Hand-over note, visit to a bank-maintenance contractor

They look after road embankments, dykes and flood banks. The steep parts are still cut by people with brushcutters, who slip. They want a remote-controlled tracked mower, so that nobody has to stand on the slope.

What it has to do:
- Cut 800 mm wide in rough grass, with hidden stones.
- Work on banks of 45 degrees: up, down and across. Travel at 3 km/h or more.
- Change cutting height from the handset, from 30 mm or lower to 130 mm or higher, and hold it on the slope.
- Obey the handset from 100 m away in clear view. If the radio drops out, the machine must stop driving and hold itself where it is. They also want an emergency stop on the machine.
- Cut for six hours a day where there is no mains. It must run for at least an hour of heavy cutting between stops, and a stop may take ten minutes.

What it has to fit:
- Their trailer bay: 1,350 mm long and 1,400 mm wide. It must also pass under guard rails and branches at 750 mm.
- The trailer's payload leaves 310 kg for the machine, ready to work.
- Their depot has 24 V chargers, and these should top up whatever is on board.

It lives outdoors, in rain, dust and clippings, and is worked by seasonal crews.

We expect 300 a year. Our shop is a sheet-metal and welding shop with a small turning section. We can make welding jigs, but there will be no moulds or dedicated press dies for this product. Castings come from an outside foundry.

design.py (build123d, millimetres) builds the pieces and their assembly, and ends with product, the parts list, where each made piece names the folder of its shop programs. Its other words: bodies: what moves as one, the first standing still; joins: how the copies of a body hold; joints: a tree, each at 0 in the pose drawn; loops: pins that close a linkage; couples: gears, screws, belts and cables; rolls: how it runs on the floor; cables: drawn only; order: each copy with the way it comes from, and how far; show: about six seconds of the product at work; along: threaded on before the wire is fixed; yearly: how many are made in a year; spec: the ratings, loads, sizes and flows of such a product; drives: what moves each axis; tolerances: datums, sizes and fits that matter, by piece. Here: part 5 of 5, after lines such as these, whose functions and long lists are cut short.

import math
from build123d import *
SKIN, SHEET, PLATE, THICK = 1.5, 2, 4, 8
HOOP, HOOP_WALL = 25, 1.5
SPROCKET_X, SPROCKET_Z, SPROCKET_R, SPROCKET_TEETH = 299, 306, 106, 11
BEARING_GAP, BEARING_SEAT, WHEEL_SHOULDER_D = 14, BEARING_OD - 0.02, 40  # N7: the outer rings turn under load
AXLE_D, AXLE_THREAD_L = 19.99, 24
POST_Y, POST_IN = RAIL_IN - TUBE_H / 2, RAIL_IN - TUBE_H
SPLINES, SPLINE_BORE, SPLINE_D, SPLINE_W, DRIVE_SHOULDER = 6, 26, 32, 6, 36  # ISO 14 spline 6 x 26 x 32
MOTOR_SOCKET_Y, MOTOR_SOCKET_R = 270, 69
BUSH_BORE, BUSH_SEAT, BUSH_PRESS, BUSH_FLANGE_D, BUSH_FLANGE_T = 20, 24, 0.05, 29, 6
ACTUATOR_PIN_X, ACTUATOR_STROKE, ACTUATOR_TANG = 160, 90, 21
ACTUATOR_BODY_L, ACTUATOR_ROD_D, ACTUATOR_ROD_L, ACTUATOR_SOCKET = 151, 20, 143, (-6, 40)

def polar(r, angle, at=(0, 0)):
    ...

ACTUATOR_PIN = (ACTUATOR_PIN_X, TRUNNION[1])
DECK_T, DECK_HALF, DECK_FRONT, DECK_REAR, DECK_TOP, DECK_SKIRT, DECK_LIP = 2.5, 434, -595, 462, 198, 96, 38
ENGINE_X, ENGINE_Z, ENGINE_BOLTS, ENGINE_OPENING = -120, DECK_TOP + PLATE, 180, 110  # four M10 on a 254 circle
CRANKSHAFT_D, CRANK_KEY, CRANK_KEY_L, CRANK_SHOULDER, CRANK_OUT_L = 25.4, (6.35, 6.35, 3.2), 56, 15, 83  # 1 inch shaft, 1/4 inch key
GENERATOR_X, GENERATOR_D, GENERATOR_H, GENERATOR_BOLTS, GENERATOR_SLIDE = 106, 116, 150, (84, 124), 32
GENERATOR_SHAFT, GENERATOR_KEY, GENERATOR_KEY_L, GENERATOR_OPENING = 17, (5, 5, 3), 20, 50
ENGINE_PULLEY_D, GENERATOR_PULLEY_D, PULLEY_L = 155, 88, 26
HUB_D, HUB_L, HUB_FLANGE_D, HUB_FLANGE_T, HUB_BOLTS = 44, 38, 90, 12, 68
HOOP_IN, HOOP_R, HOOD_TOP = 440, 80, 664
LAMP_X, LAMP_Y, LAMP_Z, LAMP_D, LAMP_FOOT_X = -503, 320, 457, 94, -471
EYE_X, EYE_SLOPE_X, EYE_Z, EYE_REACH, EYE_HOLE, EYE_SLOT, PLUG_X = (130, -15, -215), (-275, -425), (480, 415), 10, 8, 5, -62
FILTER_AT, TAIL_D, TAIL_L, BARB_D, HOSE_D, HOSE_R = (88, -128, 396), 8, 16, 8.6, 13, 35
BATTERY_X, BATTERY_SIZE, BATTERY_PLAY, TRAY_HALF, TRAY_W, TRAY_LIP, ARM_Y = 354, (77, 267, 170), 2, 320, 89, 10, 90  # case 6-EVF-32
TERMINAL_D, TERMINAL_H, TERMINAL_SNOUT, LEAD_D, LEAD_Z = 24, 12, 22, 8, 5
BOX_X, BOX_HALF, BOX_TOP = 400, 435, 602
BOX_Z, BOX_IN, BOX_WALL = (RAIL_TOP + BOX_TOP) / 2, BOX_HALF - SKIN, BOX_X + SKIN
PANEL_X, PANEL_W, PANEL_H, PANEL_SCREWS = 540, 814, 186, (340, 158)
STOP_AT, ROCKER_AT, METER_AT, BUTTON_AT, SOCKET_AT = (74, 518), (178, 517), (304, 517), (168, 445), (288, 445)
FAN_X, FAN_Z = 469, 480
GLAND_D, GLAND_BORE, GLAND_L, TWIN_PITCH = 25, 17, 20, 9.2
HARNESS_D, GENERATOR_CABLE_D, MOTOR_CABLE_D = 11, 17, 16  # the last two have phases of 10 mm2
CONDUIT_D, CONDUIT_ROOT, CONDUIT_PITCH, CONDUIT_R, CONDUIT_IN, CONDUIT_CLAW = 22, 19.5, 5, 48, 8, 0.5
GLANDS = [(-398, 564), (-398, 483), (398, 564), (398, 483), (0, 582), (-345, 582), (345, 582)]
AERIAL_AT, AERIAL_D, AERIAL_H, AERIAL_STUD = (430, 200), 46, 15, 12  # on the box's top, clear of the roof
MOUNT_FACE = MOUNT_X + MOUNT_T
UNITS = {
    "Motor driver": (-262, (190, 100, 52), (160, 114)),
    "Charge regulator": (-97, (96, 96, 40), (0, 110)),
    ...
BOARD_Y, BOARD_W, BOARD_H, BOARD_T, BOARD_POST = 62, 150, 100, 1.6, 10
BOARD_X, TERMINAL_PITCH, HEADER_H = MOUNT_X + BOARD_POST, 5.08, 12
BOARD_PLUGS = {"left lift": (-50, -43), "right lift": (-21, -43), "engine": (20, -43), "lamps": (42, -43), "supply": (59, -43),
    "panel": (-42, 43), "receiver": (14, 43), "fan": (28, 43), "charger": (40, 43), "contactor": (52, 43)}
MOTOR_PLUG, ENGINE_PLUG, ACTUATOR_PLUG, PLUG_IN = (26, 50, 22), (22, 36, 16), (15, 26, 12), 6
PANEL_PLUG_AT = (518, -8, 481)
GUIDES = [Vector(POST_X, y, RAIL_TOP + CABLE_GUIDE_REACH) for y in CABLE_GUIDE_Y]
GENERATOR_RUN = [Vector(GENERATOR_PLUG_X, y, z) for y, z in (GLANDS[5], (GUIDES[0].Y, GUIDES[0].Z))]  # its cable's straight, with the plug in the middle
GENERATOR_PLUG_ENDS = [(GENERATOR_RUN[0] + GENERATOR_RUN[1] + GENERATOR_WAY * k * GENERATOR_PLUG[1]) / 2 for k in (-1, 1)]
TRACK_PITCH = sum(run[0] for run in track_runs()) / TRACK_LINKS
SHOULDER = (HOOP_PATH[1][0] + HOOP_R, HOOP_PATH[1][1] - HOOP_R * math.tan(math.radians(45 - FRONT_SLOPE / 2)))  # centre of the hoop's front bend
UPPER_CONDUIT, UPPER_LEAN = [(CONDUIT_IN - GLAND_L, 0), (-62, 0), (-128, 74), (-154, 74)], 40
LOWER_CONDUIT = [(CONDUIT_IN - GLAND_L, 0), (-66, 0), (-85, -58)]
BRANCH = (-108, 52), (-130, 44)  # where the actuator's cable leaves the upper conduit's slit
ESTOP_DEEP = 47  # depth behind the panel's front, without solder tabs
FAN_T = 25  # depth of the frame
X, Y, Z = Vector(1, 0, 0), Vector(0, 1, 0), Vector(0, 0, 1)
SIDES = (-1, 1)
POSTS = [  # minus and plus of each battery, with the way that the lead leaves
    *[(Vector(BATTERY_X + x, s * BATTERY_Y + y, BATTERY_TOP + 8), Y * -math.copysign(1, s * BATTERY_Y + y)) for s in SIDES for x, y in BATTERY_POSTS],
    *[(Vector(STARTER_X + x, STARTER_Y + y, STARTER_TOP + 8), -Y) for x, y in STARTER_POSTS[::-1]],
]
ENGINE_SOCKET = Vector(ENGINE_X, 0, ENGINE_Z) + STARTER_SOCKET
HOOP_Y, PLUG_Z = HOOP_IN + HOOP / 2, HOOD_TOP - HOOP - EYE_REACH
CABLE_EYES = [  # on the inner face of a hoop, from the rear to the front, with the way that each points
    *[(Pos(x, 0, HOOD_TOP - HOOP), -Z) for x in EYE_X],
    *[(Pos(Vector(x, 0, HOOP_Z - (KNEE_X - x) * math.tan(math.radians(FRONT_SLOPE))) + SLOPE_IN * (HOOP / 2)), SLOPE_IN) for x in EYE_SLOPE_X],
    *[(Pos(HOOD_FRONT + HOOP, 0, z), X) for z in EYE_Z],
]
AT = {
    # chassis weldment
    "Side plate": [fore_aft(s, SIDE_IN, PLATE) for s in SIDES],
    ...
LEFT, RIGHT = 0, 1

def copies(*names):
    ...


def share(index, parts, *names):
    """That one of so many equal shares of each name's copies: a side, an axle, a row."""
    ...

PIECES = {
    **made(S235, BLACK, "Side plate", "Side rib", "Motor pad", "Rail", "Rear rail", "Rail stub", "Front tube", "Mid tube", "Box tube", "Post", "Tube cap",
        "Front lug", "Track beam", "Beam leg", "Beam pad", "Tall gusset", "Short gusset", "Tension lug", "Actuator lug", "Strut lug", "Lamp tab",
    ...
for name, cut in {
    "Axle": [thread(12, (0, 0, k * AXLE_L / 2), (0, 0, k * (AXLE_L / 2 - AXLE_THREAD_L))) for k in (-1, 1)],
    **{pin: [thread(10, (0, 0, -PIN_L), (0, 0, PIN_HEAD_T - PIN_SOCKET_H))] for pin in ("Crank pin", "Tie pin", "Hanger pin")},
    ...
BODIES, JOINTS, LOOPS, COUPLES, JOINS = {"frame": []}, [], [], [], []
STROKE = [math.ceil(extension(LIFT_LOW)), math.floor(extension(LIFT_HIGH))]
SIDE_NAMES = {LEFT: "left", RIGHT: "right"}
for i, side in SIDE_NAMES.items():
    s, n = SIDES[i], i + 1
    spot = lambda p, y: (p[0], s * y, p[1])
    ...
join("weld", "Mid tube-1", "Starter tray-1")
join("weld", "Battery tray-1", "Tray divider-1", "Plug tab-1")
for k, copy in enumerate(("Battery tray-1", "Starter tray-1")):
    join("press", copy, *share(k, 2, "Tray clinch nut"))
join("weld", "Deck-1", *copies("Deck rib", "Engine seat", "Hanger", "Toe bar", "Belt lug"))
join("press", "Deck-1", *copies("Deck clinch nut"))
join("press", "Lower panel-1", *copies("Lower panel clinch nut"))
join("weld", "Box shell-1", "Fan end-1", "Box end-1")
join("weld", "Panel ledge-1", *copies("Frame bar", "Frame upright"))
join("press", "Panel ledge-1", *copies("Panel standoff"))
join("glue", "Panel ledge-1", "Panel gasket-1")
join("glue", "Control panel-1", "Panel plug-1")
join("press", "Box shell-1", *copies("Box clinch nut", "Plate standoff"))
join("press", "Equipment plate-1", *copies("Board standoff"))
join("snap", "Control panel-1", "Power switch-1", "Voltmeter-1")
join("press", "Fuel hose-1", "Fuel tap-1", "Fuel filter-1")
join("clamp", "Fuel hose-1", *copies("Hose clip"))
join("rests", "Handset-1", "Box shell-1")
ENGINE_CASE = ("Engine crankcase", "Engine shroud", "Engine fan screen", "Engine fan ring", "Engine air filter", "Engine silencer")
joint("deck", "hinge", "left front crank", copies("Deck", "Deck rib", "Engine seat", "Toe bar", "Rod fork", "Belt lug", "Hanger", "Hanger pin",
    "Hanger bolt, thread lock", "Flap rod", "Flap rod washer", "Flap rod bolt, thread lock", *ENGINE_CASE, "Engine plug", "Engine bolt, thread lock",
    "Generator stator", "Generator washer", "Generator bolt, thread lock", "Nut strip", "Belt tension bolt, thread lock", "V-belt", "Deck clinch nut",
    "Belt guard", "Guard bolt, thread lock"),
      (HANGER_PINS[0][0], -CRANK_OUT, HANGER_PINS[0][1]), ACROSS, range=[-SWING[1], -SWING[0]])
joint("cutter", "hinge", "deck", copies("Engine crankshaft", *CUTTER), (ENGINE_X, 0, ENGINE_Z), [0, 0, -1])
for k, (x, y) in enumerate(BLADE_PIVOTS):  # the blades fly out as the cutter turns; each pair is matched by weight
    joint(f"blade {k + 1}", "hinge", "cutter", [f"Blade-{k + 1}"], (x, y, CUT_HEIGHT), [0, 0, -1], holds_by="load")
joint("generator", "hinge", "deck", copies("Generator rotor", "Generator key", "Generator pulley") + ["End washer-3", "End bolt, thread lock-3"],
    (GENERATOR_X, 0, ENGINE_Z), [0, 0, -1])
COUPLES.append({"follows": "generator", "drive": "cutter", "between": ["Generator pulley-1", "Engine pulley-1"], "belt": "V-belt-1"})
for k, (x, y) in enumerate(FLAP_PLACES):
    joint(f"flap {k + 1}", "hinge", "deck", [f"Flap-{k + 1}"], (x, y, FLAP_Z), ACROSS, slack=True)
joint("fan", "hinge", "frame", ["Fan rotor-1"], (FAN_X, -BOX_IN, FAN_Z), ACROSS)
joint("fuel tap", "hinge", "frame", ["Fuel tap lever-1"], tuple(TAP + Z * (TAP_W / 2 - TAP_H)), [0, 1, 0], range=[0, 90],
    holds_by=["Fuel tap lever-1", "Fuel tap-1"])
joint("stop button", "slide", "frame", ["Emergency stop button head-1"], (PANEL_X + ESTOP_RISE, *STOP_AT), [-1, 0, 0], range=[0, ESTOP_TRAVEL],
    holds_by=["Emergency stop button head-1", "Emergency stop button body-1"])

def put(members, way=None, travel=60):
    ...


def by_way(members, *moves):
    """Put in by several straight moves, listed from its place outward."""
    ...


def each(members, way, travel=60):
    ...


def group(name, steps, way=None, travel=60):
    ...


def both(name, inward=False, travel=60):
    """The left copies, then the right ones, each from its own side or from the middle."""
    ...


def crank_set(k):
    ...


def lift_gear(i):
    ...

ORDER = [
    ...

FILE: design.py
    # control box
    *group("control box", [
        put(["Box shell-1"]), *each(copies("Frame bar", "Frame upright"), X),
        *group("ledge", [put(["Panel ledge-1"]), put(copies("Panel standoff"), -X)], X), put(["Fan end-1"], -Y), put(["Box end-1"], Y),
        by_way(copies("Box clinch nut"), Z * 60, X * 140), put(copies("Plate standoff", "Conduit fitting", "Twin gland", "Generator gland", "Cable gland"), -X, 30),
        put(["Aerial-1"], Z, 30), by_way(["Aerial nut-1"], Z * -60, X * 160),
        *[by_way([nut], X * 20, (0, -0.1 * y, BOX_Z - z), X * 160) for nut, (y, z) in zip(copies("Gland lock nut"), GLANDS)],
        by_way(["Fan frame-1", "Fan rotor-1"], Y * 40, X * 160), put(["Fan guard-1"], -Y), put(copies("Fan screw"), -Y), put(copies("Fan nut"), Y, 10),
        *group("electrics", [put(["Equipment plate-1"]), put(copies("Board standoff"), -X), put(copies(*UNITS, "Relay board"), X),
            put(copies("Unit screw, nylon patch", "Board screw, nylon patch"), X)], X, 180), put(copies("Plate screw, nylon patch"), X),
        put(["Panel gasket-1"], X),
        *group("panel", [
            put(["Control panel-1"]), put(copies("Stop disc", "Start button", "Charging socket"), X),
                put(copies("Emergency stop button body", "Emergency stop button head"), X), put(copies("Power switch", "Power switch rocker"), X),
                put(copies("Voltmeter", "Voltmeter window"), X),
            put(copies("Emergency stop button nut", "Start button nut", "Charging socket nut", "Panel plug"), -X), put(["Emergency stop button contacts-1"], -X)],
                X, 90), put(copies("Panel screw, nylon patch"), X)], Z, 100),
    put(copies("Box bolt, thread lock"), -Z),
    # the deck, with its cranks, from below
    *group("deck", [
        put(["Deck-1"]), put(copies("Engine seat", "Hanger", "Belt lug"), Z), put(copies("Deck rib"), -Z, 120), put(copies("Rod fork"), -Z, 120),
        put(["Toe bar-1"], -Z), put(copies("Deck clinch nut"), Z),
        *[step for k in range(4) for step in crank_set(k)], *both("Hanger bolt, thread lock", True, 30),
        put(copies(*ENGINE_CASE, "Engine crankshaft"), Z, 120), put(copies("Engine bolt, thread lock"), -Z),
        put(copies("Generator stator", "Generator rotor"), Z), put(copies("Nut strip"), -Z), put(copies("Generator washer"), Z),
        put(copies("Generator bolt, thread lock"), Z), put(copies("Belt tension bolt, thread lock", "Engine plug"), X),
        put(copies("Crankshaft key", "Generator key"), X, 12), put(copies("Engine pulley", "Generator pulley"), -Z, 100),
        {"put": ["V-belt-1"], "in_place": "wound"},  # endless: laid on with the generator slid forward
        put(["End washer-3"], -Z), put(["End bolt, thread lock-3"], -Z), put(["Belt guard-1"], -Z, 110), put(copies("Guard bolt, thread lock"), -Z),
        *group("cutter", [put(["Blade holder-1"]), put(["Cutter hub-1"], Z), put(copies("Holder bolt, thread lock", "Blade"), -Z),
            put(copies("Blade journal"), -Z), put(copies("Blade bolt"), -Z), put(copies("Blade nut"), Z)], -Z),
        put(["Centre washer-1"], -Z), put(["Centre bolt, thread lock-1"], -Z),
        *[step for k in (0, 1) for step in group(f"flap row {k + 1}", [put(share(k, 2, "Flap")), put([f"Flap rod-{k + 1}"], Y, 2 * DECK_HALF)], -Z, 100)],
        *both("Flap rod washer"), *both("Flap rod bolt, thread lock")], -Z, 520),
    *both("Crank bolt, thread lock", travel=80),
    *lift_gear(LEFT), *lift_gear(RIGHT), *both("Tie washer"), *both("Tie bolt, thread lock"), *both("Actuator screw"), *both("Actuator nut", True, 20),
    *[put(share(i, 2, "Gas spring cylinder", "Gas spring rod"), Y * s) for i, s in enumerate(SIDES)], *both("Strut screw, thread lock"),
        *both("Strut nut", True),
    *[{"put": [copy], "in_place": "wound"} for copy in copies("Track")],  # endless: levered on with both idlers slid inward
    # tank, batteries, hood
    *group("tank", [put(copies("Fuel tank", "Tank cap")), put(copies("Fuel tap", "Fuel tap lever"), -Z, 20),
                    *group("fuel line", [put(["Fuel hose-1"]), put(["Hose clip-1"], Z, 20), put(["Hose clip-2"], -X, 20),
                        put(["Fuel filter-1"], -X, 30)], -Z, 30)], Z, 200),
    put(copies("Tank bolt, thread lock"), Z, 20),
    *[by_way([f"Battery-{i + 1}"], Y * (s * 18), Z * TRAY_LIP, X * -20, Z * 220) for i, s in enumerate(SIDES)], put(["Starter battery-1"], Z, 220),
        put(copies("Battery rod", "Starter rod"), Z, 220), put(copies("Battery bar", "Starter bar"), Z), put(copies("Battery rod nut"), Z),
    put(copies("Minus terminal", "Terminal fuse"), Z), put(copies("Plus terminal"), Z),
    put(copies("Upper conduit", "Lower conduit"), -X, 12), put(copies("Actuator plug"), X, 20), put(["Generator plug-1"], -X, 10),
    put(["Plug screw, nylon patch-1"], -X, 20),
    *group("hood", [put(["Hoop-1"]), *each(copies("Hood tube", "Roof", "Grille"), Y), put(["Hoop-2"], Y), put(copies("Front foot", "Rear foot"), -Z),
        *both("Cable eye"),
                    *[put([copy], Y.cross(way), 10) for copy, (place, way) in zip(copies("Grommet"), 2 * CABLE_EYES)]], Z, 320),
    put(copies("Front hood bolt"), Z), put(copies("Rear hood bolt"), -Z), put(share(0, 2, "Hood nut"), -Z, 14),
    *[by_way([f"Hood nut-{i + 3}"], Z * 14, Y * (s * 60)) for i, s in enumerate(SIDES)],
    put(copies("Lamp plug"), -Z, 30), put(copies("Handset", "Handset stick"), Z),
]

# ---------------------------------------------------------------- cables
# 24 V, 120 A, 240 A for seconds: two 32 Ah batteries in series, held at 28 V by the generator (75 A) through the regulator.
#   Battery plus > 150 A terminal fuse > 125 A breaker > contactor > motor driver (2 x 60 A, 120 A peak); battery minus > motor driver. 16 mm2, 105 C.
#   The regulator, behind its 100 A fuse, and the charging socket, behind a 20 A tap, hang on the breaker's battery side.
#   The starter charger shares the socket's tap. Its 12 V and the common minus go by the board and the engine's plug to the starter battery.
#   The generator's cable has three phases of 10 mm2 (61 A each).
#   Each gearmotor has one cable from the driver: three phases of 10 mm2, the Hall sensors and the brake coil, which lets go only with power.
#   Downhill the driver feeds back only what the batteries take at 28.8 V; beyond that it slows the machine and brakes in the motors' windings.
# 24 V, 15 A: a fused tap on the breaker's load side > power switch > relay board > fan and voltmeter. An open breaker stops the engine too.
#   The board runs each lift actuator (3 A; limit switches and potentiometer inside) by a relay of its own, and halts the one that is ahead.
#   It switches the lamps (1.5 A) and the contactor's coil (0.5 A), and charges the driver's capacitors through 100 ohm before it closes the contactor.
#   It opens the contactor on loss of radio, at the handset's word and at the stop button, and closes it only at a new start with the sticks centred.
#   Stop button, first contact: in the contactor's coil and the precharge, so that the drives drop out and the brakes close.
#   Second contact: in the coils of the board's relays, so that lift and starter stop and the ignition is earthed.
# 5 V, 0.1 A: the board's regulator > receiver, whose pulses go to the board and to the motor driver.
# 12 V, 80 A to crank: starter battery > terminal fuse > the engine's starter, charged by the engine's coil and the starter charger; the board closes its solenoid.
#   The feed from the starter's post through the engine's plug to the board has a 10 A fuse at the post.
CABLES = []
RED_WIRE, BLACK_WIRE = "red rubber", "black rubber"


def cable(d, finish, *points):
    """Points are (x, y, z) on the frame, or (body, x, y, z)."""
    stops = [(p[0], Vector(p[1:])) if len(p) == 4 else ("frame", Vector(p)) for p in points]
    legs = [(b[1] - a[1]).normalized() for a, b in zip(stops, stops[1:])]
    ways = [(a + b).normalized() for a, b in zip(legs[:1] + legs, legs + legs[-1:])]
    CABLES.append({"d": d, "finish": finish, "through": [[body, [round(v, 1) for v in p], [round(v, 3) for v in way]]
        for (body, p), way in zip(stops, ways)]})


def terminal(unit, along=0, upper=True, heading=None, r=25):
    """From a unit's terminal out into the room behind the panel; a thick lead turns by a quarter circle to its heading."""
    y, (w, h, depth), _ = UNITS[unit]
    place = (y + along, BOX_Z + (h / 2 - 7) * (1 if upper else -1))
    way = [(0, 0), (9, 0)] if heading is None else [polar(r, angle, (0, r)) for angle in (-90, -60, -30, 0)]
    return [(MOUNT_FACE + depth + out, *polar(aside, heading or 0, place)) for out, aside in way]


def bent(r, *corners):
    """Points along straights that meet in bends of radius r."""
    p = [Vector(corner) for corner in corners]
    points = [p[0]]

    def straight_to(end):
        way = end - points[-1]
        points.extend([points[-1] + way.normalized() * 10, end - way.normalized() * 10, end] if way.length > 40 else [end] * (way.length > 2))

    for a, b, c in zip(p, p[1:], p[2:]):
        u, v = (b - a).normalized(), (c - b).normalized()
        turn = math.radians(u.get_angle(v))
        if r * turn < 3:  # hardly a bend
            straight_to(b)
            continue
        start, inward, steps = b - u * r * math.tan(turn / 2), (v - u * u.dot(v)).normalized(), math.ceil(turn / 0.55)
        straight_to(start)
        points.extend(start + (u * math.sin(t) + inward * (1 - math.cos(t))) * r for k in range(steps) for t in [turn * (k + 1) / steps])
    straight_to(p[-1])
    return [tuple(point) for point in points]


def plug(name, out=36):
    """Out of the plug in one of the board's headers, toward the panel."""
    y, z = BOARD_PLUGS[name]
    return [(BOARD_X + x, BOARD_Y + y, BOX_Z + z) for x in (BOARD_T + HEADER_H, out)]


def service_loop(x, dz):
    """From the depth x into the panel's plug, by a loop that lets the panel be laid aside."""
    px, py, pz = PANEL_PLUG_AT
    return [(x, py - 40, pz + dz), (x, py - 150, pz + dz), (px + 3, py - 150, pz + dz), (px + 3, py - 25, pz + dz)]


def leaving(gland, dy=0, dz=0):
    """Out of the box through a gland."""
    return [(BOX_X + x, GLANDS[gland][0] + dy, GLANDS[gland][1] + dz) for x in (26, 12, -10, -24)]


def to_panel(d, finish, pin, place, depth, dy=0, dz=0):
    """From a pin (x, z) of the panel's plug, along the panel, and round into the back of a switch."""
    start, end = Vector(PANEL_PLUG_AT) + (pin[0], 25, pin[1]), Vector(PANEL_X - depth, place[0] + dy, place[1] + dz)
    back = end - X * (3 * d + 3)
    cable(d, finish, *bent(3 * d, start, start + Y * max(8, end.Y - start.Y - 110), back - Y * (5 * d), back, end))


def lead(post):
    """Out of a battery terminal."""
    place, way = POSTS[post]
    return [tuple(place + Z * LEAD_Z + way * out) for out in (TERMINAL_D / 2, TERMINAL_SNOUT + 4)]


def guided(k):
    """Through a guide on the mid tube, toward the front."""
    return [tuple(GUIDES[k] + X * out) for out in (14, 0, -14)]


def on_deck(*points):
    return [("deck", *point) for point in points]


cable(LEAD_D, RED_WIRE, *terminal("Breaker", heading=135), (485, 190, 564), (478, 100, 580), (464, 48, 582), (447, 16, 582),
    *leaving(4, TWIN_PITCH / 2), (352, 20, 592), (345, 85, 598), (360, 165, 583), *lead(3)[::-1])
cable(LEAD_D, BLACK_WIRE, *terminal("Motor driver", 80, heading=35), (482, -100, 570), (464, -48, 582), (447, -16, 582), *leaving(4, -TWIN_PITCH / 2),
    (352, -20, 592), (345, -85, 598), (360, -165, 583), *lead(0)[::-1])
cable(LEAD_D, RED_WIRE, lead(1)[0], lead(2)[0])
cable(8, RED_WIRE, *terminal("Breaker", -8, False, 175, 38)[:3], *terminal("Contactor", 8, False, -5)[::-1])
cable(8, RED_WIRE, *terminal("Contactor", -14, False, 185), (498, 60, 444), (492, -100, 442), *terminal("Motor driver", 80, False, 5)[::-1])
cable(7, RED_WIRE, *bent(21, terminal("Charge regulator", 20, False)[0], (476, -77, 440), (476, -31, 458), terminal("Regulator fuse", 0, False)[0]))
cable(7, RED_WIRE, *terminal("Regulator fuse", heading=60), (474, 30, 556), (476, 170, 550), *terminal("Breaker", -16, heading=150)[::-1])
cable(7, BLACK_WIRE, *terminal("Charge regulator", -30, True, 180, 37), *terminal("Motor driver", 64, True, 0)[::-1])
# What goes to the deck hangs in a loop, for its 130 mm of travel
cable(GENERATOR_CABLE_D, BLACK_WIRE, *bent(3 * GENERATOR_CABLE_D, terminal("Charge regulator", 20)[0], (507, -77, 522), (507, -160, 582), (507, *GLANDS[5]),
    GENERATOR_RUN[0], GENERATOR_PLUG_ENDS[0]))
cable(GENERATOR_CABLE_D, BLACK_WIRE, *bent(3 * GENERATOR_CABLE_D, GENERATOR_PLUG_ENDS[1], GENERATOR_RUN[1], GUIDES[0]), guided(0)[-1], (140, -260, 379),
    (84, -244, 369), (58, -196, 350), (72, -146, 330), *on_deck((96, -108, 316), (GENERATOR_X, -72, 312), (GENERATOR_X, 4 - GENERATOR_D / 2, 312)))
cable(HARNESS_D, BLACK_WIRE, *bent(3 * HARNESS_D, plug("engine")[0], (472, 82, 438), (484, 130, 382), (500, 345, 382), (502, *GLANDS[6]), (335, *GLANDS[6]),
    (282, 325, 415), (262, 137, 380), GUIDES[1]), guided(1)[-1], (156, 137, 390), (122, 137, 420), (82, 137, 424), (58, 136, 388),
    *on_deck((46, 133, 344), (22, 132, 318), ENGINE_SOCKET + X * ENGINE_PLUG[1]))
cable(LEAD_D, RED_WIRE, *lead(5), (33, 228, 426), (34, 214, 370), (44, 222, 304),
    *on_deck((26, 236, 258), (-8, 230, 258), (-20, 208, 294), (-30, 184, 324), (ENGINE_X + 65.5, 157.5, ENGINE_Z + 135)))
cable(LEAD_D, BLACK_WIRE, *lead(4), (151, 228, 426), (158, 218, 370), (162, 230, 284),
    *on_deck((135, 235, 224), (70, 195, 218), (15, 135, 230), (ENGINE_X + ENGINE_BOLTS / 2 + 12, ENGINE_BOLTS / 2 + 12, ENGINE_Z + 30)))

for i, side in SIDE_NAMES.items():
    s = SIDES[i]
    mirrored = lambda *points: [(x, s * y, z) for x, y, z in points]
    in_conduit = lambda corners, aside: [(AT["Upper conduit"][i] * Pos(x, aside, z)).position for x, z in corners]
    start, (y, z), socket_z = terminal("Motor driver", (-50, 22)[i], False)[0], GLANDS[2 * i + 1], SPROCKET_Z + MOTOR_SOCKET_R
    cable(MOTOR_CABLE_D, BLACK_WIRE, *bent(3 * MOTOR_CABLE_D, start, (515, *start[1:]), *[(515, -130, 396), (515, 330, 396)] * i, (515, y, z),
        (BOX_X + LOWER_CONDUIT[1][0], y, z), (SPROCKET_X, y, socket_z), (SPROCKET_X, s * (MOTOR_SOCKET_Y + MOTOR_PLUG[1]), socket_z)))
    lift, socket = plug(f"{side} lift", 60), Vector(ACTUATOR_PIN_X + ACTUATOR_SOCKET[0], s * POST_Y, ACTUATOR_PIN[1] + ACTUATOR_SOCKET[1])
    cable(6, BLACK_WIRE, *bent(18, *lift, *mirrored((480, 150, 466), (480, 300, 480)), (480, *GLANDS[2 * i]), (BOX_X, *GLANDS[2 * i])),
        *bent(CONDUIT_R, *in_conduit([*UPPER_CONDUIT[:2], (-95, 37)], 0)), *bent(18, *in_conduit([(-98, 40.5), *BRANCH], 0)),
        *mirrored((252, 419, 584), (236, 408, 560)), *[(f"{side} actuator", *(socket + X * (ACTUATOR_PLUG[1] + out) + Z * up)) for out, up in ((30, 3), (10, 0), (0, 0))])
    eyes = [(p.X, s * HOOP_Y, p.Z) for p in (place.position + way * EYE_REACH for place, way in CABLE_EYES)]
    beside = in_conduit(UPPER_CONDUIT, 5.5)
    cable(5, BLACK_WIRE, *bent(15, *plug("lamps", 68), *mirrored((488, 190, 478), (488, 310, 496)), (488, beside[0].Y, beside[0].Z), beside[0] + X * 12),
        *bent(CONDUIT_R, *beside), *eyes[:2], (PLUG_X + 22, s * HOOP_Y, PLUG_Z))
    shoulder = [(x, s * HOOP_Y, z) for angle in (130, 155, 180) for x, z in [polar(HOOP_R - HOOP / 2 - EYE_REACH, angle, SHOULDER)]]
    cable(5, BLACK_WIRE, (PLUG_X - 22, s * HOOP_Y, PLUG_Z), *eyes[2:5], *shoulder, *eyes[5:],
        *mirrored((-482, 448, 392), (-492, 420, 380), (-492, 384, 382), (-470, 358, 400), (-446, 335, 438), (LAMP_X + 44, LAMP_Y, LAMP_Z)))

# The panel unplugs as a unit
cable(8, BLACK_WIRE, *bent(24, *plug("panel", 51), *service_loop(471, 9)))
cable(4, RED_WIRE, *bent(12, *plug("supply", 56), (476, 90, 466), *service_loop(476, -11)))
cable(4, RED_WIRE, *bent(12, terminal("Breaker", 16, False)[0], (492, 274, 449), (492, 230, 476), *service_loop(492, -6)))
cable(5, RED_WIRE, *bent(15, terminal("Breaker", 18)[0], (484, 276, 513), (484, 230, 484), *service_loop(484, 0)))
cable(5, BLACK_WIRE, *bent(15, terminal("Motor driver", 64, False)[0], (486, -198, 438), (486, -280, 470), (521, -280, 470), (513, -200, 494),
    Vector(PANEL_PLUG_AT) + (-5, -25, 11)))
to_panel(4, BLACK_WIRE, (-5, 9), STOP_AT, ESTOP_DEEP - 1, -5, 14)
to_panel(4, RED_WIRE, (-5, 0), STOP_AT, ESTOP_DEEP - 1, 5, -14)
to_panel(5, RED_WIRE, (4, 9), ROCKER_AT, 24)
to_panel(4, BLACK_WIRE, (4, 0), METER_AT, 20)
to_panel(4, BLACK_WIRE, (-5, -9), BUTTON_AT, 32)
to_panel(7, BLACK_WIRE, (4, -9), SOCKET_AT, 30)

cable(4, BLACK_WIRE, *bent(12, terminal("Motor driver", 48, False)[0], (480, -214, 438), (470, -150, 416), (466, 100, 416), *plug("supply", 46)[::-1]))
cable(5, BLACK_WIRE, *bent(15, *plug("contactor", 74), (494, 176, 509), terminal("Contactor", -6)[0]))
cable(4, RED_WIRE, *bent(12, terminal("Breaker", 18)[0], (474.5, 276, 513), (464, 355, 507), terminal("Starter charger", -6)[0]))
cable(4, BLACK_WIRE, *bent(12, terminal("Starter charger", 6)[0], (460, 367, 507), (460, 340, 552), (448, 102, 552), *plug("charger", 28)[::-1]))
cable(3, BLACK_WIRE, *plug("fan"), (466, 40, 544), (484, -200, 548), (484, -340, 552), (FAN_X, FAN_T - BOX_IN + 14, FAN_Z + 30), (FAN_X, FAN_T - BOX_IN, FAN_Z + 44))
cable(4, "grey plastic", *terminal("Receiver", -6), (470, 300, 538), (462, 130, 542), *plug("receiver")[::-1])
cable(4, "grey plastic", *terminal("Receiver", 0, False), (480, 316, 470), (503, 200, 494), (503, 110, 482), (500, -20, 502), (494, -220, 504),
    *terminal("Motor driver", 0)[::-1])
cable(2, BLACK_WIRE, *terminal("Receiver", 8), (446, 320, 540), (434, 240, 566), (*AERIAL_AT, BOX_TOP - 26), (*AERIAL_AT, BOX_TOP - 12))
# Fuel hose from the filter to the engine's pump
cable(HOSE_D, BLACK_WIRE, (FILTER_AT[0] - 30, *FILTER_AT[1:]), (FILTER_AT[0] - 44, *FILTER_AT[1:]), (14, -140, 397), (-4, -172, 396), (-8, -220, 382),
    (-32, -254, 344), (-68, -232, 316), *on_deck((ENGINE_X + 42, -180, ENGINE_Z + 110), (ENGINE_X + 42, -135, ENGINE_Z + 110)))

product = {
    "name": "Remote-controlled tracked slope mower",
    "yearly": 300,
    "pieces": PIECES,
    "bodies": BODIES,
    "joins": JOINS,
    "joints": JOINTS,
    "loops": LOOPS,
    "couples": COUPLES,
    "drives": [
        *[{"joint": f"{side} track", "by": [f"Track motor stator-{i + 1}", f"Track motor rotor-{i + 1}"], "rated": 125, "peak": 250, "speed": 514,
            "brake": True} for i, side in SIDE_NAMES.items()],
        # The board keeps the two actuators in step; their "brake" is a self-locking screw
        *[{"joint": f"{side} lift", "by": share(i, 2, "Lift actuator", "Lift actuator rod"), "rated": 1500, "peak": 2000, "speed": 8, "brake": True}
            for i, side in SIDE_NAMES.items()],
        {"joint": "cutter", "by": ["Engine crankcase-1", "Engine crankshaft-1"], "rated": 28, "peak": 32, "speed": 12900},
    ],
    "rolls": {"along": [-1, 0, 0], "wheels": []},
    "cables": CABLES,
    "tolerances": {
        **{name: {"features": [{"at": [BEARING_SEAT / 2, 0, 0], "size": [-0.013, 0.012]}]} for name in ("Idler", "Roller")},  # 47 N7
        "Axle": {"features": [{"at": [AXLE_D / 2, 0, 0], "size": [-0.011, 0.003]}]},
        **{name: {"features": [{"at": [-d / 2, 0, z], "size": "H7"}]} for name, d, z in (("Cutter hub", CRANKSHAFT_D, HUB_L / 2),
            ("Engine pulley", CRANKSHAFT_D, PULLEY_L / 2), ("Generator pulley", GENERATOR_SHAFT, PULLEY_L / 2), ("Blade holder", CRANKSHAFT_D, THICK / 2))},
        "Sprocket": {"features": [{"at": [0, SPLINE_BORE / 2, 0], "size": "H7"}]},
        "Crank bush": {"features": [{"at": [(BUSH_SEAT + BUSH_PRESS) / 2, 0, THICK / 2], "size": [-0.008, 0.008]}]},
    },
    "order": ORDER,
    "show": [
        {"move": {"left lift": STROKE[0], "right lift": STROKE[0]}, "seconds": 1.5},
        {"move": {"roll": round(SPROCKET_TEETH * TRACK_PITCH), "left track": 360, "right track": 360, "cutter": 1800, "fan": 1800}, "seconds": 2.5,
            "steady": True},
        {"move": {"left lift": STROKE[1], "right lift": STROKE[1]}, "seconds": 2},
    ],
    "spec": {"size": [1180, 1250, None], "grams": 255000, "volts": 24, "use": "vehicle, outdoor", "rpm": 2150},
}
